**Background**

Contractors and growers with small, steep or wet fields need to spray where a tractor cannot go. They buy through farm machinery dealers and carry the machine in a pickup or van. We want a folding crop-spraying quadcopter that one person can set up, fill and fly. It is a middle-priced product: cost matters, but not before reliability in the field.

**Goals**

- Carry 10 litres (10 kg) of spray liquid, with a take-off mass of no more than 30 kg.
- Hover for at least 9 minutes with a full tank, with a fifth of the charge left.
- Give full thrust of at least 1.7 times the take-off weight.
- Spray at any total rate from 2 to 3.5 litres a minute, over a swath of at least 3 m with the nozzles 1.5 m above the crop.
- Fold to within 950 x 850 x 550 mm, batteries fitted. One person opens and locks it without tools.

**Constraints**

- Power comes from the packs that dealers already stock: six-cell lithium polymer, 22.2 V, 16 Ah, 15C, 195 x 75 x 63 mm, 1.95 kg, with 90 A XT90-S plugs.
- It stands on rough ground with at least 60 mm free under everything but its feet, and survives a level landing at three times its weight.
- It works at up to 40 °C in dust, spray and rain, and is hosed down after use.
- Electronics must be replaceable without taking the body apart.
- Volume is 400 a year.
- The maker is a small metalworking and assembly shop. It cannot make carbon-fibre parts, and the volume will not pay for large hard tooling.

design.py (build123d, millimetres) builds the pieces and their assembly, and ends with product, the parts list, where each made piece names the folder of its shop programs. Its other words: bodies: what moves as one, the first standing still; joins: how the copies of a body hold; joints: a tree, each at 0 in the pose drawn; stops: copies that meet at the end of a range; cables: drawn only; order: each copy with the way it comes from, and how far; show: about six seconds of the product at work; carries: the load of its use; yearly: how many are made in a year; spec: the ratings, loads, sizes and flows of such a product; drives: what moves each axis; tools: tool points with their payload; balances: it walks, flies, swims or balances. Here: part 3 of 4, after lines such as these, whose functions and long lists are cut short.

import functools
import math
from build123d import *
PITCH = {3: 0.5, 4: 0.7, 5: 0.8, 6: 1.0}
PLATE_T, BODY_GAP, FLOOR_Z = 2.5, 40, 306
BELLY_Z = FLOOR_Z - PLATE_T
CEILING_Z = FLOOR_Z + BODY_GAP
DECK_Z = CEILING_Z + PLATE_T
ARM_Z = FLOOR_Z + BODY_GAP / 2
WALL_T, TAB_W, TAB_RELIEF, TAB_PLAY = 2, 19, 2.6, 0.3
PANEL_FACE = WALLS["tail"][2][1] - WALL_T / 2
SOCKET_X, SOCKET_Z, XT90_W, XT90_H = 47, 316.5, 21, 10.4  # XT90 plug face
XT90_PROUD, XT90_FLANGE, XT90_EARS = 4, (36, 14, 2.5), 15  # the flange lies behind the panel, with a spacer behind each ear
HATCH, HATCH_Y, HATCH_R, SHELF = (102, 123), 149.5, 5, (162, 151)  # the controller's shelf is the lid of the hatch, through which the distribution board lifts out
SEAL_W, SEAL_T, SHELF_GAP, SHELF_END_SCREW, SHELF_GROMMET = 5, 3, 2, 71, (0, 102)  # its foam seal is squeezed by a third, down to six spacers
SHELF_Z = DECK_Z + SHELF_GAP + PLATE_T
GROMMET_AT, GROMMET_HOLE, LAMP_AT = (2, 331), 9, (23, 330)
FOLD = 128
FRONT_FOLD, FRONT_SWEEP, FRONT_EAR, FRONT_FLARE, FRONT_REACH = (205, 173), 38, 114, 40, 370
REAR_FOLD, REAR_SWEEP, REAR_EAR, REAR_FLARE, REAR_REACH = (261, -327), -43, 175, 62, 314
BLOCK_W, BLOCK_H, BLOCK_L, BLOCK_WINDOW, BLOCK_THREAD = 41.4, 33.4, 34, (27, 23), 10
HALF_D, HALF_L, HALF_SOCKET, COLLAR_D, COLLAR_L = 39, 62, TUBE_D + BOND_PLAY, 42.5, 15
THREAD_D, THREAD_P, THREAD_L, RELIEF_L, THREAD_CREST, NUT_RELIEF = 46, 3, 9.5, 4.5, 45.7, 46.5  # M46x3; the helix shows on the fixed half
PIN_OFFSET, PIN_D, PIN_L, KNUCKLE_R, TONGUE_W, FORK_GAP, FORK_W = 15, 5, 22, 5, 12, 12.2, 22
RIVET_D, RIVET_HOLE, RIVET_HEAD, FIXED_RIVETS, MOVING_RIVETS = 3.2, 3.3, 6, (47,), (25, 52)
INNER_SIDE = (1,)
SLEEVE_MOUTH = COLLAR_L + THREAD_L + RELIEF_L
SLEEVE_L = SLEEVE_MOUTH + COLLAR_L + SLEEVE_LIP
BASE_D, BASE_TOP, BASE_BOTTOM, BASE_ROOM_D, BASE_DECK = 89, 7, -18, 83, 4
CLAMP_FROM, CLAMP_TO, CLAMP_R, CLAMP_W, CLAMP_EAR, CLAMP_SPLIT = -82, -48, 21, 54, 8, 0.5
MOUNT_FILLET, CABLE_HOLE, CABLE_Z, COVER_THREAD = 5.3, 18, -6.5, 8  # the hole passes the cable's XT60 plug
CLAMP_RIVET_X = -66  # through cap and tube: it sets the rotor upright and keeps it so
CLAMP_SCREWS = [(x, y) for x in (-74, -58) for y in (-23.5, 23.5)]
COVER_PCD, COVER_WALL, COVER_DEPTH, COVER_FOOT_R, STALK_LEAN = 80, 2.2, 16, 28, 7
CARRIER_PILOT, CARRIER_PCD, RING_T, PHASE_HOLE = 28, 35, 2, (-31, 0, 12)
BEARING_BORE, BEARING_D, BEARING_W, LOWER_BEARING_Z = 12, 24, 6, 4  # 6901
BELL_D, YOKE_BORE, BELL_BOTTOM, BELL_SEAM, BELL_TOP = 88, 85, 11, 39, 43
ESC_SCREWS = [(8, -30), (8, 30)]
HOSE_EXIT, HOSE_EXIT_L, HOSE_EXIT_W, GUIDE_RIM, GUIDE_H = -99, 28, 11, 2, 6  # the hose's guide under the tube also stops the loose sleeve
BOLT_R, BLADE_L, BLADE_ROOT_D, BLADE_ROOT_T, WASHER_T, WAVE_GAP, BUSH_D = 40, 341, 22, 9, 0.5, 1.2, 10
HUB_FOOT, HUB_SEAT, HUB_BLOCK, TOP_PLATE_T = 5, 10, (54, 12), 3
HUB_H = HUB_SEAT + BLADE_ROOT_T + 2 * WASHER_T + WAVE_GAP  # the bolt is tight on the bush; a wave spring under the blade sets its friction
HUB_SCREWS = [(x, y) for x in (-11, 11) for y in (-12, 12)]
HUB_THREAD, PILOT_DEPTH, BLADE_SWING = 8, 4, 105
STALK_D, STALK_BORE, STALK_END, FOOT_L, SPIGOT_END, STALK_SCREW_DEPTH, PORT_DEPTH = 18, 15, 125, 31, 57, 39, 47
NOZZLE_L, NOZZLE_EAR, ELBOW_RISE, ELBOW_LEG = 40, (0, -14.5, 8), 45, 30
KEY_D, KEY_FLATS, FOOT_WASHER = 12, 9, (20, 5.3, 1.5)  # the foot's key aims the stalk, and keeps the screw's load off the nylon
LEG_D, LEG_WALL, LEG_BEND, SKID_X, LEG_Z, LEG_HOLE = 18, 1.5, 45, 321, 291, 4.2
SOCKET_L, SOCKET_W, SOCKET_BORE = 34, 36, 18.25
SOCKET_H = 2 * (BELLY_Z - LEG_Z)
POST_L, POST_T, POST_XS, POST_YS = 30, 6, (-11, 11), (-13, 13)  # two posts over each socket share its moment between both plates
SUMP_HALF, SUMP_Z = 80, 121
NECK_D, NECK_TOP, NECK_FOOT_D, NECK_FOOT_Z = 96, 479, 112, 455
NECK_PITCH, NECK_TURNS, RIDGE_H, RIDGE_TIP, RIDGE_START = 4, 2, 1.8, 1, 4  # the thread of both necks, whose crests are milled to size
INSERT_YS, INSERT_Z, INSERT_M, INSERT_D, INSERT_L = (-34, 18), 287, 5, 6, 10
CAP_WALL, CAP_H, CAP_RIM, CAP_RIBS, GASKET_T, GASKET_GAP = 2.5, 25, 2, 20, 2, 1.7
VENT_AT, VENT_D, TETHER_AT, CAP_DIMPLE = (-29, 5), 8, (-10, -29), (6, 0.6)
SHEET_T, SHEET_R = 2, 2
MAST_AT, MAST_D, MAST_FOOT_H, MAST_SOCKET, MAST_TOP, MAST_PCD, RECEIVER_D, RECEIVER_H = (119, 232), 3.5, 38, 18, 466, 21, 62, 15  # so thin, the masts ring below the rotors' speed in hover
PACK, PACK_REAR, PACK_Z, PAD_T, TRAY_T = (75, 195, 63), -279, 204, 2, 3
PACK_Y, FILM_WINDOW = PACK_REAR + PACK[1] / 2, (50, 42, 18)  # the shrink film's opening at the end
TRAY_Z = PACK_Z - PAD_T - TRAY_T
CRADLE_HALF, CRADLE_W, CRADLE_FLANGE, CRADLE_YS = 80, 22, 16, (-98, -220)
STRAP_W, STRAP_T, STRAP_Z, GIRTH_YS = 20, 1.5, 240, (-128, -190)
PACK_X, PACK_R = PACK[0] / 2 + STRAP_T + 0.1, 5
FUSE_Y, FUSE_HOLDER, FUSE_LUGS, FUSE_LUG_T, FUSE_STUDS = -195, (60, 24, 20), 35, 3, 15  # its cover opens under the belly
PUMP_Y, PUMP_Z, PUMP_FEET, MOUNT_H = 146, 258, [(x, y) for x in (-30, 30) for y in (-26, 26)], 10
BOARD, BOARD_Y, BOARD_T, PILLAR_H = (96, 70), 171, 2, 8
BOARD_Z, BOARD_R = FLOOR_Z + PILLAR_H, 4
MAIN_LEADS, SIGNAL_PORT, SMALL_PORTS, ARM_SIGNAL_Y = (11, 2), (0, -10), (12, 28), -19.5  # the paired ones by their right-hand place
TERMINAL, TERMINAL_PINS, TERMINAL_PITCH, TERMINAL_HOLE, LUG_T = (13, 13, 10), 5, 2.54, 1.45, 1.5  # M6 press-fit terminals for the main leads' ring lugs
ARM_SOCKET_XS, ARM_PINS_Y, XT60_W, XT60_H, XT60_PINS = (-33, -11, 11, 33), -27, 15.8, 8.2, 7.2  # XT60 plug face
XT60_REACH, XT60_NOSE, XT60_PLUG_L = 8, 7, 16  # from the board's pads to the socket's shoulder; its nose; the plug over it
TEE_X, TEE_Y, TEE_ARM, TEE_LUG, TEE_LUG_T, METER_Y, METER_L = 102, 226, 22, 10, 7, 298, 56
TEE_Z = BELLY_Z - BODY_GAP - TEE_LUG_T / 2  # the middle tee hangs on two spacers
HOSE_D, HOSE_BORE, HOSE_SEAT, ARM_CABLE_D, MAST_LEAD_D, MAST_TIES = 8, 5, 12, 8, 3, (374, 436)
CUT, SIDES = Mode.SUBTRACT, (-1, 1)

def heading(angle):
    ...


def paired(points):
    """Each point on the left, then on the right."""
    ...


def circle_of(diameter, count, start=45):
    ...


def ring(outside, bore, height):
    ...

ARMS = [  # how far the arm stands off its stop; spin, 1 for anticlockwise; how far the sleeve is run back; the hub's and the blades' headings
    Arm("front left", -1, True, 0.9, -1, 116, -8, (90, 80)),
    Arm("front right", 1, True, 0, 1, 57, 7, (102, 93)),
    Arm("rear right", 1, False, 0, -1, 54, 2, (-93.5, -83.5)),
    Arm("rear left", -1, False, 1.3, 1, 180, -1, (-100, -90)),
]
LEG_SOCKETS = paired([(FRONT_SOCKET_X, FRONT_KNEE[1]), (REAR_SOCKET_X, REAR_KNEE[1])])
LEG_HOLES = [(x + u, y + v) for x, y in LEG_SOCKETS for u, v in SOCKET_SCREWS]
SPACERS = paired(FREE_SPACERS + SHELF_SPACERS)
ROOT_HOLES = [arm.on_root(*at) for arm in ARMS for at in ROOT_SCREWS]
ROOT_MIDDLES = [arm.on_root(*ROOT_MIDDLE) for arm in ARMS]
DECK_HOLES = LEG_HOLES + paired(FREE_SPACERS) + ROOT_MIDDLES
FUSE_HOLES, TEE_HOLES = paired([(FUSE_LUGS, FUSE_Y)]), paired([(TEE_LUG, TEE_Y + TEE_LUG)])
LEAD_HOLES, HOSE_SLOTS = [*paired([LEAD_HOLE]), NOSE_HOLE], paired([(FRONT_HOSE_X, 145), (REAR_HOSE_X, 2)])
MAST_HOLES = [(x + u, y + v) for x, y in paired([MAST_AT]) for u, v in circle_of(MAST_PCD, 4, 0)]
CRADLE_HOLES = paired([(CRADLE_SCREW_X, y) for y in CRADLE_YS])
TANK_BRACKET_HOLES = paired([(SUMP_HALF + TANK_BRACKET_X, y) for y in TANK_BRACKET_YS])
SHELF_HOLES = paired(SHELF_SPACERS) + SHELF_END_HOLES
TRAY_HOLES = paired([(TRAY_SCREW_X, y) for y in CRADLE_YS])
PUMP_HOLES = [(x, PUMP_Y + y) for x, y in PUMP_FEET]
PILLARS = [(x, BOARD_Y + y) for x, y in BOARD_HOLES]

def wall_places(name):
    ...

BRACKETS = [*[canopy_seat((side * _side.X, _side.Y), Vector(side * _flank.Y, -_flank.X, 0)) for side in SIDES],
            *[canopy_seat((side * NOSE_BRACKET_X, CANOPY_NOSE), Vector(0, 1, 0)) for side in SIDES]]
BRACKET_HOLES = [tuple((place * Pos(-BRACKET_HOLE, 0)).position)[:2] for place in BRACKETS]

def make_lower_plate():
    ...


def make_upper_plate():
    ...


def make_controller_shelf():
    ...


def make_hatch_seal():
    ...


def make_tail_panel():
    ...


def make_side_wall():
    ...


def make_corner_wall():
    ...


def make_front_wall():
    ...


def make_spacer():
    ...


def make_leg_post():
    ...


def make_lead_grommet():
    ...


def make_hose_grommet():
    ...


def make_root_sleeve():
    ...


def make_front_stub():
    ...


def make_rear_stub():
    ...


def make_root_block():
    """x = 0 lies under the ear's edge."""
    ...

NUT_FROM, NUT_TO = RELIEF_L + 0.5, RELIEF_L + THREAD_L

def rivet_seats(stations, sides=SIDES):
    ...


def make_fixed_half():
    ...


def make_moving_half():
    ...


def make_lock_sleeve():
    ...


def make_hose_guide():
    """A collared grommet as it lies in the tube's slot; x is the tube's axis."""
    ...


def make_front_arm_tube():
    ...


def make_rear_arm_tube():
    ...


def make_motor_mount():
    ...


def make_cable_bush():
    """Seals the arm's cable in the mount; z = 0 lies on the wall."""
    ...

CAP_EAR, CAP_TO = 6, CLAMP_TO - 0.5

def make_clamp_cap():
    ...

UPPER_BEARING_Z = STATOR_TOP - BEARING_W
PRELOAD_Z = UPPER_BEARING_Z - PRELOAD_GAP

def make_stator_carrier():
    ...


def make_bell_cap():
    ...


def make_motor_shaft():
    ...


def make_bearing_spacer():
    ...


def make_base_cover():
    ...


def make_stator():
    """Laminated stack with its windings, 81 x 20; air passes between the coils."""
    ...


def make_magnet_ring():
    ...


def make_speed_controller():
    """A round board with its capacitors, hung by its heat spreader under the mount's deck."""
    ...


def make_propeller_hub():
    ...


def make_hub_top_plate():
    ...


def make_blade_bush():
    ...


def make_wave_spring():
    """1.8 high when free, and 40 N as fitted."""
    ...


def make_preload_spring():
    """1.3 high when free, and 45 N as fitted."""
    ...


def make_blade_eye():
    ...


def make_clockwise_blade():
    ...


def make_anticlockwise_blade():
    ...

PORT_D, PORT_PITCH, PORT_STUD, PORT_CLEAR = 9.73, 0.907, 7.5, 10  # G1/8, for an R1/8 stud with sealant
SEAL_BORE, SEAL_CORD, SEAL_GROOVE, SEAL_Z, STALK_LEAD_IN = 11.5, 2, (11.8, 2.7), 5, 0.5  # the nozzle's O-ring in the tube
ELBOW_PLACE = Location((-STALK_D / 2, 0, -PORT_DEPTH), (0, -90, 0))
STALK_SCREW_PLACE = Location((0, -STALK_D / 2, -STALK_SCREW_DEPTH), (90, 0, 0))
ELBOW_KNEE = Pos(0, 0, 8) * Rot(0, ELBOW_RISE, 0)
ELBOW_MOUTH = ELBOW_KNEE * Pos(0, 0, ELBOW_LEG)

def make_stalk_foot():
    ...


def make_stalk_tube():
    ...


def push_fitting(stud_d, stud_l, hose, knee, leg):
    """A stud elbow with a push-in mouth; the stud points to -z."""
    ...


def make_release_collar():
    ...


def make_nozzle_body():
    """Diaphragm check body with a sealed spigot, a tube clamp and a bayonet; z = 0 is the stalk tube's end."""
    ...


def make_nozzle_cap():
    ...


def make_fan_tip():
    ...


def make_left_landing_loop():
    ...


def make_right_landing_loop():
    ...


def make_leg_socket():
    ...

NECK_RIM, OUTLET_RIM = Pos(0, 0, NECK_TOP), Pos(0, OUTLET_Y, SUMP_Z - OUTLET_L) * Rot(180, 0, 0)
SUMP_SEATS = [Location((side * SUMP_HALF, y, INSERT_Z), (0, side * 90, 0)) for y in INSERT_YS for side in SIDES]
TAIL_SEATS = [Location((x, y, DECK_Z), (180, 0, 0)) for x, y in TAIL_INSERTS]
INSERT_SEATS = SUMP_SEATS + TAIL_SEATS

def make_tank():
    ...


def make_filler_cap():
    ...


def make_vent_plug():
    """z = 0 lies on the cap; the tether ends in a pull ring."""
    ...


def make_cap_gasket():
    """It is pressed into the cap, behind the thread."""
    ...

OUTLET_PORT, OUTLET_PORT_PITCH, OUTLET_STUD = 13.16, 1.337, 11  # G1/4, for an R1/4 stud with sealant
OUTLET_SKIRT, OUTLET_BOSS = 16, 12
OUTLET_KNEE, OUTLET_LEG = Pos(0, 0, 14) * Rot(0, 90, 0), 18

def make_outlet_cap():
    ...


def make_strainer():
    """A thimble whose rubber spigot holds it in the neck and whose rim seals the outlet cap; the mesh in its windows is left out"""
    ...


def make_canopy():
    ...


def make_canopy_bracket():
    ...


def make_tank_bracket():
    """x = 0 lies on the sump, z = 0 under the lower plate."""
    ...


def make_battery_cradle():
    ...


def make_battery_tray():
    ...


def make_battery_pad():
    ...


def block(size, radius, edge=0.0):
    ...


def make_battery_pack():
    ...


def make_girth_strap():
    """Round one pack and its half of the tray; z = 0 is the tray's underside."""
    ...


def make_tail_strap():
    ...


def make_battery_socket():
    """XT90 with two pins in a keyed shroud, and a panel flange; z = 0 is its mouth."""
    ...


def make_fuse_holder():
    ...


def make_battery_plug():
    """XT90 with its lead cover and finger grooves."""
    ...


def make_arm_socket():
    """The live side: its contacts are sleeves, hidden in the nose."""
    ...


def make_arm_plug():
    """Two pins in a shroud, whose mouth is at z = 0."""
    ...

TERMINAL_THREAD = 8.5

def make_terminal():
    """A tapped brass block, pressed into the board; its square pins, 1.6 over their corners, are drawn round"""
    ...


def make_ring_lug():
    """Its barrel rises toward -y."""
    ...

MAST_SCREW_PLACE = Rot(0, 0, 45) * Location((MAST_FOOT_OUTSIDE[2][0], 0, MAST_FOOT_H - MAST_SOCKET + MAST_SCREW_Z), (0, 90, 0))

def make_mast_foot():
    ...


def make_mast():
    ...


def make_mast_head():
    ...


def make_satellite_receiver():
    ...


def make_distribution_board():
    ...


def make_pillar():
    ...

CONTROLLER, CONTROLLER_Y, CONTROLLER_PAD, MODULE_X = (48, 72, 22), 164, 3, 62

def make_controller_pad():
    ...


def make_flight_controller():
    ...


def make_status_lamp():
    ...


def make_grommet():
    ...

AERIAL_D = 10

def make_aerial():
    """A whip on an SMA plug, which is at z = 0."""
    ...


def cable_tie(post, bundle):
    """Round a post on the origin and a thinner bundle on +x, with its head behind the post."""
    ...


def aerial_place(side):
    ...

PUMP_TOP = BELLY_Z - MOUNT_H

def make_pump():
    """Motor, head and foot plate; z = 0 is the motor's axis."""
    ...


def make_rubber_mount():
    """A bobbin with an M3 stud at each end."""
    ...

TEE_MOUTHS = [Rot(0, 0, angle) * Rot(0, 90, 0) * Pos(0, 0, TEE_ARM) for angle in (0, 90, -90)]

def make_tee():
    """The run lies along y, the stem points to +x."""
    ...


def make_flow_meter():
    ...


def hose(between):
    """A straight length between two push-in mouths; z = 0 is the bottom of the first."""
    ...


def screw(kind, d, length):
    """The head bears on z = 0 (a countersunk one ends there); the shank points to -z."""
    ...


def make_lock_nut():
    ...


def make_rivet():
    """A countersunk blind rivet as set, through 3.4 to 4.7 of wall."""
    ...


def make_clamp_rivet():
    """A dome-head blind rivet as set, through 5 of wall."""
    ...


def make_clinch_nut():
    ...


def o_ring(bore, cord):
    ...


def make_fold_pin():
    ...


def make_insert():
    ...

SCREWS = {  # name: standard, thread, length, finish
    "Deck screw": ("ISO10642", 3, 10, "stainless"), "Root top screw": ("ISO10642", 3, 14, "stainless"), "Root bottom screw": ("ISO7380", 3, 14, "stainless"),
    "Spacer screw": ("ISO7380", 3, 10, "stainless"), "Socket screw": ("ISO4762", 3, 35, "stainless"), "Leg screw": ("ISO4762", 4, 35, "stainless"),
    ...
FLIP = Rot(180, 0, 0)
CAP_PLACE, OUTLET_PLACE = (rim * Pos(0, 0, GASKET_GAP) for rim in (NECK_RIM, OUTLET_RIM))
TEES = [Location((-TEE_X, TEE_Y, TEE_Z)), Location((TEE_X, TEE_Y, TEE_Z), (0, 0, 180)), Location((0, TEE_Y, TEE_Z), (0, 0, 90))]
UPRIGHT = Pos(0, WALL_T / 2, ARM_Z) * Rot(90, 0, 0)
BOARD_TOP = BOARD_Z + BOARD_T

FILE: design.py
ARM_PLUGS = [Plane((x, BOARD_Y + ARM_PINS_Y - XT60_REACH, BOARD_TOP + XT60_H / 2), x_dir=(-1, 0, 0), z_dir=(0, -1, 0)).location for x in ARM_SOCKET_XS]  # minus on the left
TERMINALS = [Pos(x, BOARD_Y + y, BOARD_TOP) for x, y in paired([MAIN_LEADS])]  # plus, minus
LUGS = [place * Pos(0, 0, TERMINAL[2]) for place in TERMINALS]
PACK_SOCKETS = [Location((side * SOCKET_X, PANEL_FACE - XT90_PROUD, SOCKET_Z), (90, 0, 90 + 90 * side)) for side in SIDES]  # plus outboard
PACK_PLUGS = [Plane((-52, -374, 224), x_dir=(0.5, 0.1, -0.86), z_dir=(-0.3, -0.95, -0.05)).location, Plane((45, -374, 124), x_dir=(-0.7, 0.55, 0.2), z_dir=(-0.63, -0.7, -0.28)).location]
BALANCE_PLUGS = [Location((-15, -295, 168), (130, -20, 70)), Location((8, -287, 168), (130, -30, 0))]


def at(points, z, turn=Rot(0, 0, 0)):
    return [Pos(x, y, z) * turn for x, y in points]


def on_arms(frame, *places):
    return [getattr(arm, frame) * place for arm in ARMS for place in places or [Pos()]]


if __name__ == "__main__":
    def copies(piece, places):
        return [place * piece for place in places]

    def screws(name, places):
        return copies(screw(*SCREWS[name][:3]), places)

    lock_nut, rivet, collar = make_lock_nut(), make_rivet(), make_release_collar()
    bolts = [bolt for arm in ARMS for bolt in arm.bolts]
    bearings = [Pos(0, 0, LOWER_BEARING_Z), Pos(0, 0, UPPER_BEARING_Z)]
    masts = at(paired([MAST_AT]), 0)
    mast_feet = [place * Pos(0, 0, FLOOR_Z) * Rot(0, 0, 45 - 45 * side) for place, side in zip(masts, SIDES)]
    strap_seats = [Location((side * CRADLE_HALF, CRADLE_YS[1], STRAP_Z), (0, -side * 90, 0)) for side in SIDES]
    packs = at(paired([(PACK_X, PACK_Y)]), PACK_Z)
    assembly = Compound(children=[
        Location((0, 0, BELLY_Z)) * make_lower_plate(),  # Lower plate-1
        Location((0, 0, CEILING_Z)) * make_upper_plate(),  # Upper plate-1
        wall_places("tail")[0] * UPRIGHT * make_tail_panel(),  # Tail panel-1
        *copies(make_side_wall(), [place * UPRIGHT for place in wall_places("side")]),  # Side wall
        *copies(make_corner_wall(), [place * UPRIGHT for place in wall_places("corner")]),  # Corner wall
        wall_places("front")[0] * UPRIGHT * make_front_wall(),  # Front wall-1
        *copies(make_spacer(), at(SPACERS, FLOOR_Z) + at(TEE_HOLES, BELLY_Z - BODY_GAP)),  # Spacer
        *copies(make_leg_post(), at([(x, y + v) for x, y in LEG_SOCKETS for v in POST_YS], ARM_Z)),  # Leg post
        *screws("Deck screw", at(DECK_HOLES, DECK_Z)),  # Deck screw
        *screws("Spacer screw", at(SPACERS, BELLY_Z, FLIP) + at(TEE_HOLES, FLOOR_Z) + at(ROOT_MIDDLES, BELLY_Z, FLIP)),  # Spacer screw
        *screws("Root top screw", at(ROOT_HOLES, DECK_Z)),  # Root top screw
        *screws("Root bottom screw", at(ROOT_HOLES, BELLY_Z, FLIP)),  # Root bottom screw
        Location((0, HATCH_Y, DECK_Z + SHELF_GAP)) * make_controller_shelf(),  # Controller shelf-1
        Location((0, HATCH_Y, DECK_Z + SHELF_GAP - SEAL_T)) * make_hatch_seal(),  # Hatch seal-1
        *copies(ring(6, 3.2, SHELF_GAP), at(SHELF_HOLES, DECK_Z)),  # Shelf spacer
        *screws("Shelf screw", at(SHELF_HOLES, SHELF_Z)),  # Shelf screw
        *copies(make_lead_grommet(), at(LEAD_HOLES, FLOOR_Z) + at(LEAD_HOLES, DECK_Z) + at([SHELF_GROMMET], SHELF_Z)),  # Lead grommet
        *copies(make_hose_grommet(), at(HOSE_SLOTS, FLOOR_Z)),  # Hose grommet
        Location() * make_left_landing_loop(),  # Left landing loop-1
        Location() * make_right_landing_loop(),  # Right landing loop-1
        *copies(make_leg_socket(), at(LEG_SOCKETS, LEG_Z)),  # Leg socket

        *screws("Socket screw", at(LEG_HOLES, BELLY_Z - SOCKET_H, FLIP)),  # Socket screw
        *screws("Leg screw", at([(x, y - SOCKET_W / 2) for x, y in LEG_SOCKETS], LEG_Z, Rot(90, 0, 0))),  # Leg screw
        *copies(make_front_stub(), on_arms("stub")[:2]),  # Front stub
        *copies(make_rear_stub(), on_arms("stub")[2:]),  # Rear stub
        *copies(make_root_block(), [arm.stub * Pos(-arm.ear, 0) for arm in ARMS]),  # Root block
        *copies(make_root_sleeve(), [arm.stub * Pos(-arm.ear - BLOCK_L, 0) * Plane.YZ.location * FLIP for arm in ARMS]),  # Root sleeve
        *copies(make_fixed_half(), on_arms("fixed")),  # Fixed half
        *copies(rivet, on_arms("fixed", *rivet_seats(FIXED_RIVETS, INNER_SIDE))),  # Stub rivet
        *copies(o_ring(COLLAR_D, 2.5), on_arms("fixed", Pos(0, 0, RELIEF_L / 2 - SLEEVE_MOUTH))),  # O-ring
        *copies(make_fold_pin(), [Location(arm.pin - (0, 0, PIN_L / 2)) for arm in ARMS]),  # Fold pin
        *copies(make_moving_half(), on_arms("moving")),  # Moving half
        *copies(rivet, on_arms("moving", *rivet_seats(MOVING_RIVETS))),  # Arm rivet
        *copies(make_lock_sleeve(), on_arms("sleeve")),  # Lock sleeve
        *copies(make_front_arm_tube(), on_arms("motor", Pos(-FRONT_REACH, 0))[:2]),  # Front arm tube
        *copies(make_rear_arm_tube(), on_arms("motor", Pos(-REAR_REACH, 0))[2:]),  # Rear arm tube
        *copies(make_hose_guide(), on_arms("motor", Pos(HOSE_EXIT, 0))),  # Hose guide
        *copies(make_motor_mount(), on_arms("motor")),  # Motor mount
        *copies(make_cable_bush(), on_arms("motor", Location((CLAMP_TO, 0, CABLE_Z), (0, 90, 0)))),  # Cable bush
        *copies(make_clamp_cap(), on_arms("motor")),  # Clamp cap
        *copies(make_clamp_rivet(), on_arms("motor", Pos(CLAMP_RIVET_X, 0, CLAMP_R))),  # Clamp rivet
        *screws("Clamp screw", on_arms("motor", *at(CLAMP_SCREWS, CLAMP_SPLIT + CAP_EAR))),  # Clamp screw
        *copies(make_stator_carrier(), on_arms("motor")),  # Stator carrier
        *screws("Carrier screw", on_arms("motor", *at(circle_of(CARRIER_PCD, 4), BASE_TOP - BASE_DECK, FLIP))),  # Carrier screw
        *copies(make_stator(), on_arms("motor")),  # Stator
        *copies(ring(BEARING_D, 16.4, BEARING_W), on_arms("motor", *bearings)),  # Bearing outer ring
        *copies(ring(15.8, BEARING_BORE, BEARING_W), on_arms("rotor", *bearings)),  # Bearing inner ring
        *copies(make_bearing_spacer(), on_arms("rotor", Pos(0, 0, LOWER_BEARING_Z + BEARING_W))),  # Bearing spacer
        *copies(make_preload_spring(), on_arms("motor", Pos(0, 0, PRELOAD_Z))),  # Preload spring
        *copies(make_magnet_ring(), on_arms("rotor")),  # Magnet ring
        *copies(make_bell_cap(), on_arms("rotor")),  # Bell cap
        *copies(make_motor_shaft(), on_arms("rotor")),  # Motor shaft
        *copies(ring(15, 5.3, 1.2), on_arms("rotor", Pos(0, 0, LOWER_BEARING_Z - 1.2))),  # Shaft washer
        *screws("Shaft screw", on_arms("rotor", Pos(0, 0, LOWER_BEARING_Z - 1.2) * FLIP)),  # Shaft screw
        *copies(make_speed_controller(), on_arms("motor")),  # Speed controller
        *screws("Controller screw", on_arms("motor", *at(ESC_SCREWS, -6, FLIP))),  # Controller screw
        *copies(make_base_cover(), on_arms("motor")),  # Base cover
        *screws("Cover screw", on_arms("motor", *at(circle_of(COVER_PCD, 4), BASE_BOTTOM - COVER_WALL, FLIP))),  # Cover screw
        *copies(make_stalk_foot(), on_arms("stalk")),  # Stalk foot
        *copies(ring(*FOOT_WASHER), on_arms("stalk", Pos(0, 0, COVER_WALL))),  # Foot washer
        *screws("Foot screw", on_arms("stalk", Pos(0, 0, COVER_WALL + FOOT_WASHER[2]))),  # Foot screw
        *copies(make_stalk_tube(), on_arms("stalk")),  # Stalk tube
        *screws("Stalk screw", on_arms("stalk", STALK_SCREW_PLACE)),  # Stalk screw
        *copies(push_fitting(PORT_D, PORT_STUD, HOSE_D, ELBOW_KNEE, ELBOW_LEG), on_arms("stalk", ELBOW_PLACE)),  # Stalk elbow
        *copies(collar, on_arms("stalk", ELBOW_PLACE * ELBOW_MOUTH)),  # Elbow collar
        *copies(make_nozzle_body(), on_arms("stalk", Pos(0, 0, -STALK_END))),  # Nozzle body
        *copies(o_ring(SEAL_BORE, SEAL_CORD), on_arms("stalk", Pos(0, 0, SEAL_Z - STALK_END))),  # Nozzle seal
        *screws("Nozzle screw", on_arms("stalk", Pos(4, 0, -STALK_END) * Pos(NOZZLE_EAR) * Rot(0, 90, 0))),  # Nozzle screw
        *copies(make_nozzle_cap(), on_arms("stalk", Pos(0, 0, -STALK_END - NOZZLE_L))),  # Nozzle cap
        *copies(make_fan_tip(), on_arms("stalk", Pos(0, 0, -STALK_END - NOZZLE_L))),  # Fan tip
        *copies(make_propeller_hub(), on_arms("rotor", Pos(0, 0, BELL_TOP))),  # Propeller hub
        *screws("Hub screw", on_arms("rotor", *at(HUB_SCREWS, BELL_TOP + HUB_FOOT))),  # Hub screw
        *copies(make_blade_bush(), bolts),  # Blade bush
        *copies(ring(20, BUSH_D, WASHER_T), [bolt * Pos(0, 0, WAVE_GAP + z) for bolt in bolts for z in (0, WASHER_T + BLADE_ROOT_T)]),  # Blade washer
        *copies(make_wave_spring(), bolts),  # Wave spring
        *copies(make_clockwise_blade(), [place for arm in ARMS if arm.spin < 0 for place in arm.blades]),  # Clockwise blade
        *copies(make_anticlockwise_blade(), [place for arm in ARMS if arm.spin > 0 for place in arm.blades]),  # Anticlockwise blade
        *copies(make_blade_eye(), [place for arm in ARMS for place in arm.blades]),  # Blade eye
        *copies(make_hub_top_plate(), on_arms("rotor", Pos(0, 0, BELL_TOP + HUB_H))),  # Hub top plate
        *screws("Hub centre screw", on_arms("rotor", Pos(0, 0, BELL_TOP + HUB_H + TOP_PLATE_T))),  # Hub centre screw
        *screws("Blade bolt", [bolt * Pos(0, 0, HUB_H - HUB_SEAT + TOP_PLATE_T) for bolt in bolts]),  # Blade bolt
        Location() * make_tank(),  # Tank-1
        *copies(make_insert(), INSERT_SEATS),  # Tank insert
        *copies(make_tank_bracket(), [Location((side * SUMP_HALF, sum(INSERT_YS) / 2, BELLY_Z), (0, 0, 90 - 90 * side)) for side in SIDES]),  # Tank bracket
        *screws("Tank screw", [seat * Pos(0, 0, SHEET_T) for seat in SUMP_SEATS] + [seat * Pos(0, 0, PLATE_T) for seat in TAIL_SEATS]),  # Tank screw
        CAP_PLACE * make_filler_cap(),  # Filler cap-1
        NECK_RIM * Pos(0, 0, (GASKET_GAP - GASKET_T) / 2) * make_cap_gasket(),  # Cap gasket-1
        CAP_PLACE * Plane((*VENT_AT, CAP_WALL), x_dir=Vector(TETHER_AT) - Vector(VENT_AT)).location * make_vent_plug(),  # Vent plug-1
        OUTLET_PLACE * make_outlet_cap(),  # Outlet cap-1
        OUTLET_PLACE * Pos(0, 0, (GASKET_T - GASKET_GAP) / 2) * FLIP * make_strainer(),  # Strainer-1
        OUTLET_PLACE * Pos(0, 0, OUTLET_BOSS) * push_fitting(OUTLET_PORT, OUTLET_STUD, 12, OUTLET_KNEE, OUTLET_LEG),  # Outlet elbow-1
        Location() * make_canopy(),  # Canopy-1
        *copies(make_canopy_bracket(), BRACKETS),  # Canopy bracket
        *screws("Bracket screw", at(BRACKET_HOLES, BELLY_Z, FLIP)),  # Bracket screw
        *copies(make_clinch_nut(), at(BRACKET_HOLES, FLOOR_Z + SHEET_T) + strap_seats + at(CRADLE_HOLES, FLOOR_Z)),  # Clinch nut
        *copies(make_battery_cradle(), [Pos(0, y) for y in CRADLE_YS]),  # Battery cradle
        *screws("Hanger screw", at(CRADLE_HOLES + TANK_BRACKET_HOLES, BELLY_Z - SHEET_T, FLIP)),  # Hanger screw
        *copies(lock_nut, at(TANK_BRACKET_HOLES, FLOOR_Z)),  # Hanger nut
        Location((0, PACK_Y, TRAY_Z)) * make_battery_tray(),  # Battery tray-1
        *screws("Tray screw", at(TRAY_HOLES, TRAY_Z + TRAY_T)),  # Tray screw
        *copies(lock_nut, at(TRAY_HOLES, TRAY_Z - SHEET_T, FLIP)),  # Tray nut
        *copies(make_battery_pad(), [place * Pos(0, 0, -PAD_T) for place in packs]),  # Battery pad
        *copies(make_battery_pack(), packs),  # Battery pack
        *copies(make_girth_strap(), at(paired([(PACK_X, y) for y in GIRTH_YS]), TRAY_Z)),  # Girth strap
        Location((0, 0, STRAP_Z)) * make_tail_strap(),  # Tail strap-1
        *screws("Strap screw", [Location((side * (CRADLE_HALF + SHEET_T + STRAP_T), CRADLE_YS[1], STRAP_Z), (0, side * 90, 0)) for side in SIDES]),  # Strap screw
        *copies(make_battery_plug(), PACK_PLUGS),  # Battery plug
        *copies(block((18, 5, 10), 0.5), BALANCE_PLUGS),  # Balance plug
        *copies(make_battery_socket(), PACK_SOCKETS),  # Battery socket
        Location((0, FUSE_Y, BELLY_Z - FUSE_LUG_T)) * make_fuse_holder(),  # Main fuse-1
        *screws("Fuse screw", at(FUSE_HOLES, BELLY_Z - FUSE_LUG_T, FLIP)),  # Fuse screw
        *copies(lock_nut, at(FUSE_HOLES, FLOOR_Z)),  # Fuse nut
        Location((LAMP_AT[0], PANEL_FACE, LAMP_AT[1]), (90, 0, 0)) * make_status_lamp(),  # Status lamp-1
        Location((GROMMET_AT[0], PANEL_FACE + WALL_T, GROMMET_AT[1]), (90, 0, 0)) * make_grommet(),  # Grommet-1
        Location((0, BOARD_Y, BOARD_Z)) * make_distribution_board(),  # Distribution board-1
        *copies(make_pillar(), at(PILLARS, FLOOR_Z)),  # Pillar
        *screws("Pillar screw", at(PILLARS, BELLY_Z, FLIP)),  # Pillar screw
        *screws("Board screw", at(PILLARS, BOARD_TOP)),  # Board screw
        *copies(make_arm_socket(), ARM_PLUGS),  # Arm socket
        *copies(make_arm_plug(), ARM_PLUGS),  # Arm plug
        *copies(make_terminal(), TERMINALS),  # Terminal
        *copies(make_ring_lug(), LUGS),  # Ring lug
        *screws("Terminal screw", [lug * Pos(0, 0, LUG_T) for lug in LUGS]),  # Terminal screw
        Location((0, CONTROLLER_Y, SHELF_Z)) * make_controller_pad(),  # Controller pad-1
        Location((0, CONTROLLER_Y, SHELF_Z + CONTROLLER_PAD)) * make_flight_controller(),  # Flight controller-1
        Location((-MODULE_X, CONTROLLER_Y, SHELF_Z)) * block((34, 54, 14), 3, 1),  # Power module-1
        Location((MODULE_X, CONTROLLER_Y, SHELF_Z)) * block((32, 54, 13), 3, 1),  # Radio receiver-1
        *copies(make_mast_foot(), mast_feet),  # Mast foot
        *screws("Mast set screw", [foot * MAST_SCREW_PLACE for foot in mast_feet]),  # Mast set screw
        *screws("Mast screw", at(MAST_HOLES, FLOOR_Z + 2.5)),  # Mast screw
        *copies(lock_nut, at(MAST_HOLES, BELLY_Z, FLIP)),  # Mast nut
        *copies(make_mast(), [foot * Location((0, 0, MAST_FOOT_H - MAST_SOCKET), 45) for foot in mast_feet]),  # Mast
        *copies(make_mast_head(), [place * Pos(0, 0, MAST_TOP) for place in masts]),  # Mast head
        *copies(make_satellite_receiver(), [place * Pos(0, 0, MAST_TOP) for place in masts]),  # Satellite receiver
        *copies(make_aerial(), [aerial_place(side) * Pos((LEG_D + AERIAL_D) / 2, 0) for side in SIDES]),  # Aerial
        *copies(cable_tie(LEG_D, AERIAL_D), [aerial_place(side) * Pos(0, 0, z) for side in SIDES for z in (34, 94)]),  # Cable tie
        *copies(cable_tie(MAST_D, MAST_LEAD_D + 0.4), [mast * Pos(0, 0, z) * Rot(0, 0, 90 - 90 * side) for mast, side in zip(masts, SIDES) for z in MAST_TIES]),  # Mast tie
        Location((0, PUMP_Y, PUMP_Z)) * make_pump(),  # Pump-1
        *copies(make_rubber_mount(), at(PUMP_HOLES, PUMP_TOP)),  # Rubber mount
        *copies(lock_nut, at(PUMP_HOLES, FLOOR_Z) + at(PUMP_HOLES, PUMP_TOP - 3, FLIP)),  # Pump nut
        *copies(make_tee(), TEES),  # Tee
        *copies(collar, [tee * mouth for tee in TEES for mouth in TEE_MOUTHS]),  # Tee collar
        *screws("Tee screw", at(TEE_HOLES, TEE_Z - TEE_LUG_T / 2, FLIP)),  # Tee screw
        *copies(hose(TEE_X - 2 * TEE_ARM), [TEES[2] * mouth * Pos(0, 0, -HOSE_SEAT) for mouth in TEE_MOUTHS[1:]]),  # Tee hose
        TEES[2] * TEE_MOUTHS[0] * Pos(0, 0, -HOSE_SEAT) * hose(METER_Y - METER_L / 2 - TEE_Y - TEE_ARM),  # Meter hose-1
        Location((0, METER_Y, TEE_Z - 8)) * make_flow_meter(),  # Flow meter-1
    ])

# ---------------------------------------------------------------- the product
def named(piece, count, first=1):
    return [f"{piece}-{k}" for k in range(first, first + count)]


def share(k, piece, count=1):
    """The copies of a piece that belong to arm k."""
    return named(piece, count, k * count + 1)


def one(k, piece):
    return share(k, piece)[0]


def handed(k, piece):
    return f"{'Front' if ARMS[k].front else 'Rear'} {piece}-{k % 2 + 1}"


def blades_of(k):
    return share(k // 2, "Clockwise blade" if ARMS[k].spin < 0 else "Anticlockwise blade", 2)


def made(material, finish, **more):
    return {"material": material, "finish": finish, **more}


def bought(name, finish, grams, **more):
    return {"bought": name, "finish": finish, "grams": grams, **more}


def thread(male, d, start, end, pitch=None):
    return {"male": male, "d": d, "pitch": pitch or PITCH[d], "from": list(start), "to": list(end)}


def put(copies, way, travel):
    return {"put": [copies] if isinstance(copies, str) else list(copies), "from": list(way), "travel": travel}


LAMINATE, ALUMINIUM, STRONG, SHEET, NYLON = "phenolic laminate", "aluminium 6061-T6", "aluminium 7075-T6", "aluminium 5052-H32", "PA6-GF30"
CARBON, ANODISED, BLACK, YELLOW, BLUE = "#25262a plastic", "#17181b anodised", "black plastic", "#f0b428 plastic", "#1c46c8 plastic"
MOTOR = "frameless outer-rotor motor 8120, 36 slots, 42 poles, 100 rpm/V, 44.4 V 80 A"
NOZZLE = "spray nozzle set: diaphragm check body, quarter-turn cap, flat fan tip 110-02"
ELBOW, TEE = "push-in 45 degree stud elbow, 8 mm x R1/8", "push-in tee, 8 mm"
pieces = {
    **{name: made(STRONG, "#25262a anodised") for name in ("Lower plate", "Upper plate")},
    **{name: made(LAMINATE, CARBON) for name in ("Tail panel", "Side wall", "Corner wall", "Front wall", "Controller shelf", "Battery tray", "Stalk tube")},
    **{name: made(ALUMINIUM, "#25262a anodised") for name in ("Front arm tube", "Rear arm tube")},
    **{name: made(STRONG, ANODISED) for name in ("Fixed half", "Moving half", "Blade eye")},
    **{name: made(ALUMINIUM, ANODISED) for name in ("Spacer", "Leg post", "Leg socket", "Lock sleeve", "Motor mount", "Bell cap", "Stalk foot", "Propeller hub", "Hub top plate", "Mast foot", "Mast head")},
    **{name: made("aluminium 6063-T6", ANODISED) for name in ("Root block", "Clamp cap")},
    **{name: made(ALUMINIUM, "#101114 paint") for name in ("Left landing loop", "Right landing loop")},
    **{name: made(SHEET, ANODISED) for name in ("Canopy bracket", "Tank bracket", "Battery cradle")},
    **{name: made("aluminium A356", "#25262a paint") for name in ("Front stub", "Rear stub")},
    "Base cover": made(NYLON, CARBON),
    "Mast": made("stainless steel 316", "blackened steel"),
    **{name: made(NYLON, "#35373e plastic") for name in ("Clockwise blade", "Anticlockwise blade")},
    "Stator carrier": made(ALUMINIUM, "aluminium"),
    **{name: made("stainless steel 303", "stainless") for name in ("Motor shaft", "Bearing spacer", "Blade bush")},
    "Tank": made("HDPE", "#e4e6f0 plastic"),
    "Filler cap": made("PP", "#0a72d8 plastic"),
    "Outlet cap": made("PP", "#e4e6f0 plastic"),
    "Vent plug": made("TPE", "#d5def0 plastic"),
    "Cap gasket": made("rubber EPDM", "black rubber"),
    "Canopy": made("ASA", "#1478dc plastic"),
    **{name: made("foam", "black rubber") for name in ("Battery pad", "Controller pad", "Hatch seal")},
    "Distribution board": made("FR4", BLACK),
}
for name, piece in pieces.items():
    piece["folder"] = name.lower().replace(" ", "_")
pieces["Fixed half"]["threads"] = [thread(True, THREAD_D, (0, 0, -COLLAR_L), (0, 0, -COLLAR_L - THREAD_L), THREAD_P)]
pieces["Lock sleeve"]["threads"] = [thread(False, THREAD_D, (0, 0, NUT_FROM), (0, 0, NUT_TO), THREAD_P)]
pieces |= {name: {"bought": f"{kind} M{d}x{length}", "finish": finish} for name, (kind, d, length, finish) in SCREWS.items()}
pieces |= {name: {"bought": "ISO10511 M3", "finish": "stainless"} for name in ("Hanger nut", "Tray nut", "Mast nut", "Pump nut", "Fuse nut")}
pieces |= {name: bought("ISO 15978 countersunk blind rivet 3.2x8", "stainless", 0.3) for name in ("Stub rivet", "Arm rivet")}
pieces |= {
    "Shaft washer": bought("ISO 7093 large washer M5", "stainless", 1.5),
    "Foot washer": bought("mudguard washer 5.3x20x1.5", "stainless", 3.4),
    "Clamp rivet": bought("ISO 15983 dome-head blind rivet 3.2x10", "stainless", 0.5),
    "Shelf spacer": bought("aluminium spacer 3.2x6x2", "aluminium", 0.1),
    "Preload spring": bought("three-wave bearing preload spring 20x23.7x0.4, free height 1.3", "stainless", 0.4, material="stainless spring steel 301", flexible=True),
    "O-ring": {"bought": "ORING 42.5x2.5", "material": "rubber NBR"},
    "Nozzle seal": {"bought": "ORING 11.5x2", "material": "rubber FKM"},
    "Wave spring": bought("three-wave spring 10.5x19x0.2, free height 1.8", "stainless", 0.3, material="stainless spring steel 301", flexible=True),
    "Clinch nut": {"bought": "CLINCH M3"},
    "Fold pin": bought("ISO 8748 heavy-duty coiled spring pin 5x22, stainless, greased", "stainless", 2.4),
    "Bearing outer ring": {"bought": "BEARING 6901"},
    "Bearing inner ring": {"bought": "BEARING 6901"},
    "Tank insert": {"bought": f"INSERT M{INSERT_M}x{INSERT_L}"},
    "Stator": bought(MOTOR, "copper", 340),
    "Magnet ring": bought(MOTOR, "#17181b paint", 140),
    "Speed controller": bought("potted field-oriented speed controller board, 44.4 V (60 V at most), 80 A, supply limited to 50 A", "green plastic", 70),
    "Blade washer": bought("acetal thrust washer 10x20x0.5", BLACK, 0.2, material="acetal (POM)"),
    "Stalk elbow": bought(ELBOW, BLACK, 9, threads=[thread(True, PORT_D, (0, 0, 0), (0, 0, -PORT_STUD), PORT_PITCH)]),
    "Elbow collar": bought(ELBOW, BLUE, 0.5),
    "Nozzle body": bought(NOZZLE, BLACK, 26, threads=[thread(False, 3, Vector(NOZZLE_EAR) - (0.5, 0, 0), Vector(NOZZLE_EAR) - (4, 0, 0))]),
    "Nozzle cap": bought(NOZZLE, "#f5c010 plastic", 6),
    "Fan tip": bought(NOZZLE, "#f5c010 plastic", 1),
    "Strainer": bought("50 mesh tank strainer with EPDM rim, 36 mm", "stainless", 5, material="rubber EPDM"),
    "Outlet elbow": bought("push-in stud elbow, 12 mm x R1/4", BLACK, 18, threads=[thread(True, OUTLET_PORT, (0, 0, 0), (0, 0, -OUTLET_STUD), OUTLET_PORT_PITCH)]),
    "Pump": bought("brushless diaphragm pump with driver, 44.4 V 60 W, 5 L/min, with a bypass valve at 0.5 MPa", BLACK, 390),
    "Rubber mount": bought("rubber bobbin mount 10x10, M3 studs", "black rubber", 3, threads=[thread(True, 3, (0, 0, 0), (0, 0, -8)), thread(True, 3, (0, 0, MOUNT_H), (0, 0, MOUNT_H + 8))]),
    "Tee": bought(TEE, BLACK, 11),
    "Tee collar": bought(TEE, BLUE, 0.5),
    **{name: bought("polyurethane hose 8x5", "clear", grams, material="TPU", tube=HOSE_D) for name, grams in (("Tee hose", 3), ("Meter hose", 1.7))},
    "Flow meter": bought("turbine flow meter with push-in ports, 0.2 to 6 L/min, 5 V", BLACK, 35),
    "Main fuse": bought("MIDI slow bolt-down fuse 175 A 70 V in a covered panel holder", BLACK, 35),
    "Battery pack": bought("lithium polymer pack 6S 22.2 V 16 Ah 15C with balance lead", "#7f8798 plastic", 1950),
    "Battery plug": bought("XT90-S anti-spark plug, 90 A", YELLOW, 9),
    "Balance plug": bought("JST-XH 7-way balance plug", "white plastic", 1),
    "Battery socket": bought("XT90E flanged socket, 90 A", YELLOW, 10),
    "Arm socket": bought("XT60PW-F board socket, 60 A", YELLOW, 4),
    "Arm plug": bought("XT60-M plug, 60 A", YELLOW, 4),
    "Terminal": bought("press-fit board terminal M6, 25 pins, 250 A", "brass", 13, threads=[thread(False, 6, (0, 0, TERMINAL[2]), (0, 0, TERMINAL[2] - TERMINAL_THREAD))]),
    "Ring lug": bought("angled copper ring lug M6 for 10 mm2", "copper", 4),
    "Girth strap": bought("hook-and-loop battery strap 20x400", "#1d1e22 plastic", 7, material="fabric"),
    "Tail strap": bought("hook-and-loop battery strap 20x450 with eyelets", "#1d1e22 plastic", 8, material="fabric"),
    "Status lamp": bought("status lamp and set-up port module, 5 V 0.5 W", BLACK, 12),
    "Cable bush": bought("slit rubber cable bush 8x18x7", "black rubber", 2, material="rubber EPDM"),
    "Grommet": bought("slit rubber grommet 4.4x9x2", "black rubber", 0.5, material="rubber EPDM"),
    "Lead grommet": bought("slit rubber grommet 8x12x2.5", "black rubber", 0.6, material="rubber EPDM"),
    "Hose grommet": bought("oval rubber grommet 13x40x2.5", "black rubber", 1.2, material="rubber EPDM"),
    "Hose guide": bought("oval rubber grommet 11x28x1.5 with a 6 mm collar", "black rubber", 2, material="rubber EPDM"),
    "Root sleeve": bought("flanged rubber cable sleeve 27x23x34", "black rubber", 4, material="rubber EPDM"),
    "Pillar": bought("brass hexagon pillar M3x8, tapped through", "brass", 1, threads=[thread(False, 3, (0, 0, 0), (0, 0, PILLAR_H))]),
    "Flight controller": bought("agricultural flight controller with inertial sensors and barometer, 5 V 5 W", "#3a3c42 paint", 87),
    "Power module": bought("power module, 11 to 80 V in, 5 V 3 A out", BLACK, 40),
    "Radio receiver": bought("2.4 GHz control and telemetry receiver, 5 V 1 W", BLACK, 25),
    "Satellite receiver": bought("GNSS receiver with compass, 5 V 0.5 W", "#eef0f6 plastic", 45),
    "Aerial": bought("2.4 GHz whip aerial, SMA", BLACK, 14),
    **{name: bought("cable tie 3x100", BLACK, 0.3, material="PA6", flexible=True) for name in ("Cable tie", "Mast tie")},
}

UP, DOWN = (0, 0, 1), (0, 0, -1)
bodies, joints, stops, drives, joins, stub_steps, arm_steps, propeller_steps = {"frame": []}, [], [], [], [], [], [], []
OPEN = {f"{arm.name} fold": arm.folded for arm in ARMS}

for k, arm in enumerate(ARMS):
    limb, rotor, fold = f"{arm.name} arm", f"{arm.name} rotor", f"{arm.name} fold"
    tube, stub_name, washers = handed(k, "arm tube"), handed(k, "stub"), share(k, "Blade washer", 4)
    outer, inner = share(k, "Bearing outer ring", 2), share(k, "Bearing inner ring", 2)
    bodies[limb] = [tube, *outer, *[copy for piece, count in (
        ("Moving half", 1), ("Arm rivet", 4), ("Hose guide", 1), ("Motor mount", 1), ("Cable bush", 1), ("Clamp cap", 1), ("Clamp rivet", 1), ("Preload spring", 1), ("Clamp screw", 4), ("Stator carrier", 1), ("Carrier screw", 4), ("Stator", 1),
        ("Speed controller", 1), ("Controller screw", 2), ("Base cover", 1), ("Cover screw", 4), ("Stalk foot", 1), ("Foot washer", 1), ("Foot screw", 1), ("Stalk tube", 1),
        ("Stalk screw", 1), ("Stalk elbow", 1), ("Elbow collar", 1), ("Nozzle body", 1), ("Nozzle seal", 1), ("Nozzle screw", 1), ("Nozzle cap", 1), ("Fan tip", 1)) for copy in share(k, piece, count)]]
    bodies[f"{arm.name} sleeve"] = share(k, "Lock sleeve")
    bodies[rotor] = [*inner, *washers, *[copy for piece, count in (
        ("Magnet ring", 1), ("Bell cap", 1), ("Motor shaft", 1), ("Bearing spacer", 1), ("Shaft washer", 1), ("Shaft screw", 1), ("Propeller hub", 1), ("Hub screw", 4),
        ("Blade bush", 2), ("Wave spring", 2), ("Hub top plate", 1), ("Hub centre screw", 1), ("Blade bolt", 2)) for copy in share(k, piece, count)]]

    # The rear arm opens first: the front motor parks inside it.
    other = ARMS[3 - k]
    first = {f"{other.name} fold": other.folded if arm.front else other.folded - FOLD}
    joints.append({"name": fold, "type": "hinge", "on": "frame", "moves": limb, "at": arm.pin, "axis": [0, 0, -arm.sense], "range": [arm.folded - FOLD, arm.folded], "after": first,
                   "holds_by": [one(k, "Fold pin"), one(k, "Moving half")]})
    stops += [{"joint": fold, "at": angle, "between": [one(k, "Moving half"), one(k, "Fixed half")]} for angle in joints[-1]["range"]]
    # Run back, the sleeve rides loose on the tube; its last 18 mm are six turns on the self-locking M46x3 thread, against the O-ring's drag
    run_back = arm.reach + HOSE_EXIT - HOSE_EXIT_L / 2 - GUIDE_RIM - (arm.sleeve_run - SLEEVE_MOUTH + SLEEVE_L)
    joints.append({"name": f"{arm.name} lock", "type": "turn-slide", "on": limb, "moves": f"{arm.name} sleeve", "at": arm.sleeve.position, "axis": -arm.along,
                   "range": [-run_back, arm.sleeve_run], "after": OPEN, "slack": True})
    stops += [{"joint": f"{arm.name} lock.slide", "at": end, "between": [one(k, "Lock sleeve"), one(k, stop)]} for end, stop in zip(joints[-1]["range"], ("Hose guide", "Moving half"))]
    joints.append({"name": rotor, "type": "hinge", "on": limb, "moves": rotor, "at": arm.centre, "axis": [0, 0, arm.spin],
                   "after": {**OPEN, **{f"{arm.name} blade {n + 1}": angle for n, angle in enumerate(arm.spread)}}})
    # 65 N of thrust in hover at 2,750 rpm and 2.4 N m; 125 N at 3,800 rpm and 4.5 N m. The peak torque, 63 A in the phases, is for speeding up: the supply's 50 A give it to 2,800 rpm.
    # The four hub screws pass the torque: none goes through the shaft or a centre screw.
    drives.append({"joint": rotor, "by": [one(k, "Stator"), one(k, "Magnet ring")], "rated": 2.5, "peak": 6, "speed": 3800 * 6, "brake": False})
    for n, (copy, eye) in enumerate(zip(blades_of(k), share(k, "Blade eye", 2))):
        name = f"{arm.name} blade {n + 1}"
        bodies[name] = [copy, eye]
        joins.append([copy, eye, "overmould"])
        propeller_steps.append({"group": name, "steps": [{"put": [eye]}, put(copy, UP, 10)]})  # the blade is moulded over its eye
        joints.append({"name": name, "type": "hinge", "on": rotor, "moves": name, "at": arm.bolts[n].position, "axis": UP, "range": [arm.spread[n] - BLADE_SWING, arm.spread[n] + BLADE_SWING],
                       "after": {**OPEN, f"{arm.name} blade {2 - n}": arm.spread[1 - n]}, "holds_by": [washers[2 * n], copy]})

    joins += [[one(k, "Root block"), stub_name, "glue"], [one(k, "Fixed half"), stub_name, "glue"], [one(k, "Moving half"), tube, "glue"],
              [one(k, "Fold pin"), one(k, "Fixed half"), "press"], [one(k, "Clamp cap"), tube, "clamp"], [one(k, "Stator"), one(k, "Stator carrier"), "glue"],
              [one(k, "Magnet ring"), one(k, "Bell cap"), "press"], [one(k, "Motor shaft"), one(k, "Bell cap"), "press"],
              [one(k, "Cable bush"), one(k, "Motor mount"), "press"], [one(k, "Stalk tube"), one(k, "Stalk foot"), "glue"], [one(k, "Nozzle body"), one(k, "Stalk tube"), "clamp"],
              [outer[0], one(k, "Stator carrier"), "press"], [inner[1], one(k, "Motor shaft"), "press"],
              [one(k, "Root sleeve"), one(k, "Root block"), "snap"], [one(k, "Hose guide"), tube, "snap"], [one(k, "Nozzle body"), one(k, "Stalk tube"), "snap"]]
    joins += [[one(k, "Stub rivet"), one(k, "Fixed half"), "stake"], [one(k, "Clamp rivet"), one(k, "Clamp cap"), "stake"], *[[copy, one(k, "Moving half"), "stake"] for copy in share(k, "Arm rivet", 4)]]  # blind rivets, set by their mandrels

    across, lean = Plane(arm.moving).x_dir, Plane(arm.stalk).z_dir
    arm_rivets = share(k, "Arm rivet", 4)
    stub_steps += [
        {"group": f"{arm.name} stub", "steps": [{"put": [stub_name]}, put(one(k, "Root block"), -arm.out, 45), put(one(k, "Root sleeve"), -arm.out, 45),
                                                put(one(k, "Fixed half"), arm.out, 40), put(one(k, "Stub rivet"), arm.inner, 15), put(one(k, "O-ring"), arm.out, 40)]},
        put(f"@{arm.name} stub", UP, 60), put([*share(k, "Root bottom screw", 4), f"Spacer screw-{len(SPACERS + TEE_HOLES) + k + 1}"], DOWN, 20)]
    arm_steps.append([
        {"group": f"{arm.name} bell", "steps": [  # balanced as one before it meets the stator
            {"put": share(k, "Bell cap")}, put(one(k, "Motor shaft"), UP, 45), put(one(k, "Magnet ring"), DOWN, 35), put([outer[1], inner[1]], DOWN, 35), put(one(k, "Bearing spacer"), DOWN, 30)]},
        {"group": f"{arm.name} nozzle", "steps": [{"put": [one(k, piece) for piece in ("Nozzle body", "Nozzle cap", "Fan tip")]}, put(one(k, "Nozzle seal"), lean, 12)]},
        {"group": f"{arm.name} stalk", "steps": [
            {"put": share(k, "Base cover")}, put(one(k, "Stalk foot"), -lean, 20), put(one(k, "Foot washer"), lean, 30), put(one(k, "Foot screw"), lean, 30), put(one(k, "Stalk tube"), -lean, 35),
            put(one(k, "Stalk screw"), -Plane(arm.stalk).y_dir, 10),
            put([one(k, "Stalk elbow"), one(k, "Elbow collar")], -Plane(arm.stalk).x_dir, 10), put(f"@{arm.name} nozzle", -lean, 20),
            put(one(k, "Nozzle screw"), Plane(arm.stalk).x_dir, 12)]},
        {"group": f"{arm.name} motor", "steps": [
            {"put": share(k, "Stator carrier")}, put([outer[0], inner[0]], DOWN, 12), put(one(k, "Preload spring"), UP, 12), put(one(k, "Stator"), UP, 35),
            put(f"@{arm.name} bell", UP, 45), put(one(k, "Shaft washer"), DOWN, 10), put(one(k, "Shaft screw"), DOWN, 15), put(one(k, "Motor mount"), DOWN, 20),
            put(share(k, "Carrier screw", 4), DOWN, 35), put(one(k, "Speed controller"), DOWN, 30), put(share(k, "Controller screw", 2), DOWN, 30),
            put(f"@{arm.name} stalk", DOWN, 20), put(share(k, "Cover screw", 4), DOWN, 25), put(one(k, "Cable bush"), -arm.along, 45)]},
        {"group": limb, "steps": [
            {"put": [tube]}, put(one(k, "Moving half"), -arm.along, 55), put(arm_rivets[::2], -across, 15), put(arm_rivets[1::2], across, 15),
            put(one(k, "Lock sleeve"), arm.along, arm.reach), put(one(k, "Hose guide"), DOWN, 12), put(f"@{arm.name} motor", arm.along, 45),
            put(one(k, "Clamp cap"), UP, 30), put(share(k, "Clamp screw", 4), UP, 30), put(one(k, "Clamp rivet"), UP, 12)]},
        put(f"@{limb}", arm.out, 400), put(one(k, "Fold pin"), UP, 30)])
    propeller_steps += [
        {"group": f"{arm.name} propeller", "steps": [
            {"put": share(k, "Propeller hub")}, put(share(k, "Blade bush", 2), UP, 15), put(share(k, "Wave spring", 2), UP, 15), put(washers[::2], UP, 15),
            *[put(f"@{arm.name} blade {n}", UP, 30) for n in (1, 2)[::-arm.side]], put(washers[1::2], UP, 15), put(one(k, "Hub top plate"), UP, 10), put([one(k, "Hub centre screw"), *share(k, "Blade bolt", 2)], UP, 30)]},
        put(f"@{arm.name} propeller", UP, 60), put(share(k, "Hub screw", 4), UP, 40)]

bodies["cap"] = ["Filler cap-1", "Vent plug-1", "Cap gasket-1"]
joints.append({"name": "filler cap", "type": "screw", "on": "frame", "moves": "cap", "at": [0, 0, NECK_TOP], "axis": UP, "pitch": NECK_PITCH, "range": [0, 1800], "comes_out": True})
LEAD_GROMMETS, UNDER_SHELF = named("Lead grommet", 2 * len(LEAD_HOLES) + 1), ["Hatch seal-1", *named("Shelf spacer", len(SHELF_HOLES))]
PLAIN_WALLS = [*named("Side wall", 2), *named("Corner wall", 2), "Front wall-1"]
joins += [["Vent plug-1", "Filler cap-1", "snap"], ["Grommet-1", "Tail panel-1", "snap"],
          *[[copy, ("Lower plate-1", "Upper plate-1", "Controller shelf-1")[n // len(LEAD_HOLES)], "snap"] for n, copy in enumerate(LEAD_GROMMETS)],
          *[[copy, "Lower plate-1", "glue"] for copy in ("Tail panel-1", *PLAIN_WALLS)], *[[copy, "Controller shelf-1", "glue"] for copy in UNDER_SHELF],
          *[[copy, "Distribution board-1", "press"] for copy in named("Terminal", 2)],
          *[[copy, "Lower plate-1", "snap"] for copy in named("Hose grommet", len(HOSE_SLOTS))],
          *[[copy, sheet, "press"] for copy, sheet in zip(named("Clinch nut", 10), named("Canopy bracket", 4) + 2 * ["Battery cradle-2"] + 4 * ["Lower plate-1"])],
          *[[f"Girth strap-{n + 1}", held, "tie"] for n in range(4) for held in ("Battery tray-1", f"Battery pack-{n % 2 + 1}")],
          *[[copy, "Canopy-1", "glue"] for copy in named("Canopy bracket", 4)],
          *[pair for n in range(1, 5) for pair in ([f"Arm socket-{n}", "Distribution board-1", "solder"], [f"Arm plug-{n}", f"Arm socket-{n}", "press"])]]
joins += [["Strainer-1", "Tank-1", "press"], ["Cap gasket-1", "Filler cap-1", "press"]]
joins += [[copy, "Tank-1", "press"] for copy in named("Tank insert", len(INSERT_SEATS))]  # knurled, larger than their pockets, and melted in
joins += [[copy, fitting, "press"] for copy, end in (("Tee hose-1", "Tee-1"), ("Tee hose-2", "Tee-2"), ("Meter hose-1", "Flow meter-1")) for fitting in ("Tee-3", end)]  # the collets' teeth hold them
joins += [[*pair, "glue"] for pair in (("Status lamp-1", "Tail panel-1"), ("Flight controller-1", "Controller pad-1"),
                                       *[(copy, "Controller shelf-1") for copy in ("Controller pad-1", "Power module-1", "Radio receiver-1")])]  # foam tape
for n, loop in ((1, "Left landing loop-1"), (2, "Right landing loop-1")):
    joins += [[f"Battery pad-{n}", "Battery tray-1", "glue"], [f"Mast-{n}", f"Mast head-{n}", "glue"], [f"Satellite receiver-{n}", f"Mast head-{n}", "glue"],
              *[[socket, loop, "glue"] for socket in named("Leg socket", 4)[n - 1::2]],
              *[[tie, held, "tie"] for tie in share(n - 1, "Cable tie", 2) for held in (loop, f"Aerial-{n}")], *[[tie, f"Mast-{n}", "tie"] for tie in share(n - 1, "Mast tie", 2)]]

FRONT, BACK = (0, 1, 0), (0, -1, 0)
order = [
    {"put": ["Lower plate-1"]},
    put(named("Clinch nut", 4, 7), UP, 5), put(named("Lead grommet", len(LEAD_HOLES)) + named("Hose grommet", len(HOSE_SLOTS)), UP, 10),
    put(named("Spacer", len(SPACERS)), UP, 10), put(named("Spacer screw", len(SPACERS)), DOWN, 15),
    put(named("Spacer", 2, len(SPACERS) + 1), DOWN, 10), put(named("Spacer screw", 2, len(SPACERS) + 1), UP, 15),
    put("Main fuse-1", DOWN, 25), put(named("Fuse screw", 2), DOWN, 15), put(named("Fuse nut", 2), UP, 12),
    *stub_steps,
    {"group": "pump", "steps": [{"put": ["Pump-1"]}, put(named("Rubber mount", 4), UP, 12), put(named("Pump nut", 4, 5), DOWN, 7)]},
    put("@pump", DOWN, 30), put(named("Pump nut", 4), UP, 12),
    put(named("Pillar", 4), UP, 10), put(named("Pillar screw", 4), DOWN, 12),
    put(named("Tank bracket", 2), DOWN, 20), put(named("Hanger screw", 4, 5), DOWN, 15), put(named("Hanger nut", 4), UP, 12),
    {"group": "tail", "steps": [{"put": ["Tail panel-1"]}, put(named("Battery socket", 2), FRONT, 25), put("Grommet-1", BACK, 10), put("Status lamp-1", BACK, 10)]},
    put("@tail", UP, 50), put(PLAIN_WALLS, UP, 50),
    {"group": "deck", "steps": [{"put": ["Upper plate-1"]}, put(named("Leg post", 8), DOWN, 10), put(named("Deck screw", len(LEG_HOLES)), UP, 20)]},
    put("@deck", UP, 50), put(named("Deck screw", len(DECK_HOLES))[len(LEG_HOLES):] + named("Root top screw", len(ROOT_HOLES)), UP, 20),
    put(named("Lead grommet", len(LEAD_HOLES), len(LEAD_HOLES) + 1), UP, 10),
    *[step for n, (side, hand) in enumerate(zip(SIDES, ("Left", "Right"))) for step in (
        {"group": f"{hand} gear", "steps": [{"put": [f"{hand} landing loop-1"]}, put(named("Leg socket", 4)[n::2], (-side, 0, 0), 40), put(named("Leg screw", 4)[n::2], BACK, 40)]},
        put(f"@{hand} gear", DOWN, 30))],
    put(named("Socket screw", len(LEG_HOLES)), DOWN, 40),
    {"group": "board", "steps": [{"put": ["Distribution board-1"]}, put(named("Arm socket", 4) + named("Terminal", 2), UP, 10)]},
    put("@board", UP, 50), put(named("Board screw", 4), UP, 45), put(named("Ring lug", 2), UP, 30), put(named("Terminal screw", 2), UP, 30),  # the board comes lacquered; terminals, screws and lugs are now brushed over with insulating rubber
    put(named("Mast foot", 2), UP, 20), put(named("Mast screw", 8), UP, 15), put(named("Mast nut", 8), DOWN, 12),
    {"group": "tank", "steps": [{"put": ["Tank-1"]}, put(named("Tank insert", 4)[::2], (-1, 0, 0), 12), put(named("Tank insert", 4)[1::2], (1, 0, 0), 12), put(named("Tank insert", 2, 5), DOWN, 12),
                                put("Strainer-1", DOWN, 30), {**put("Outlet cap-1", DOWN, 20), "lead": NECK_PITCH, "at": OUTLET_RIM.position}, put("Outlet elbow-1", DOWN, 12)]},
    put("@tank", UP, 290), put(named("Tank screw", 4)[::2], (-1, 0, 0), 15), put(named("Tank screw", 4)[1::2], (1, 0, 0), 15), put(named("Tank screw", 2, 5), DOWN, 60),
    {"group": "cap", "steps": [{"put": ["Filler cap-1"]}, put("Cap gasket-1", DOWN, 25), put("Vent plug-1", UP, 12)]},
    {**put("@cap", UP, 24), "lead": NECK_PITCH, "at": NECK_RIM.position},
    {"group": "rear cradle", "steps": [{"put": ["Battery cradle-2"]}, put("Clinch nut-5", (1, 0, 0), 5), put("Clinch nut-6", (-1, 0, 0), 5)]},
    {"group": "tray", "steps": [{"put": ["Battery tray-1"]}, put("Battery cradle-1", DOWN, 20), put("@rear cradle", DOWN, 20), put(named("Tray screw", 4), UP, 15), put(named("Tray nut", 4), DOWN, 12),
                                put(named("Battery pad", 2), UP, 10)]},
    put("@tray", DOWN, 20), put(named("Hanger screw", 4), DOWN, 15),
    # Each arm's cable comes with its plug, and is drawn through mount, tube, fold and stub to the open hatch.
    *[step for steps in arm_steps for step in steps], put(named("Arm plug", 4), BACK, 10),
    {"group": "shelf", "steps": [{"put": ["Controller shelf-1"]}, put(UNDER_SHELF, DOWN, 10), put([LEAD_GROMMETS[-1], "Controller pad-1"], UP, 10),
                                 put(["Flight controller-1", "Power module-1", "Radio receiver-1"], UP, 20)]},
    put("@shelf", UP, 20), put(named("Shelf screw", len(SHELF_HOLES)), UP, 15),
    *[{"group": f"bracket {n}", "steps": [{"put": [f"Canopy bracket-{n}"]}, put(f"Clinch nut-{n}", UP, 5)]} for n in range(1, 5)],
    {"group": "canopy", "steps": [{"put": ["Canopy-1"]}, *[put(f"@bracket {n + 1}", -Plane(place).x_dir - Vector(UP), 40) for n, place in enumerate(BRACKETS)]]},
    put("@canopy", UP, 160), put(named("Bracket screw", 4), DOWN, 12),
    *[step for n, side in zip((1, 2), SIDES) for step in (
        {"group": f"mast {n}", "steps": [{"put": [f"Mast-{n}"]}, put(f"Mast head-{n}", UP, 15), put(f"Satellite receiver-{n}", UP, 10)]},
        put(f"@mast {n}", UP, 25), put(f"Mast set screw-{n}", heading(90 - 45 * side), 8))],
    *propeller_steps,
    put(named("Battery pack", 2), BACK, 220), *[{"put": named("Girth strap", 4)[n::2], "in_place": "tied"} for n in (0, 1)],
    put("Tail strap-1", BACK, 90), put("Strap screw-1", (-1, 0, 0), 10), put("Strap screw-2", (1, 0, 0), 10),
    put(named("Battery plug", 2) + named("Balance plug", 2), BACK, 20),
    {"group": "manifold", "steps": [
        {"put": ["Tee-3", *share(2, "Tee collar", 3)]}, put("Meter hose-1", FRONT, 20), put("Flow meter-1", FRONT, 20),
        *[step for n, side in enumerate(SIDES) for step in (put(f"Tee hose-{n + 1}", (side, 0, 0), 20), put([f"Tee-{n + 1}", *share(n, "Tee collar", 3)], (side, 0, 0), 20))]]},
    put("@manifold", DOWN, 20), put(named("Tee screw", 2), DOWN, 15),
    put(named("Aerial", 2), BACK, 20), {"put": named("Cable tie", 4) + named("Mast tie", 4), "in_place": "tied"},
]
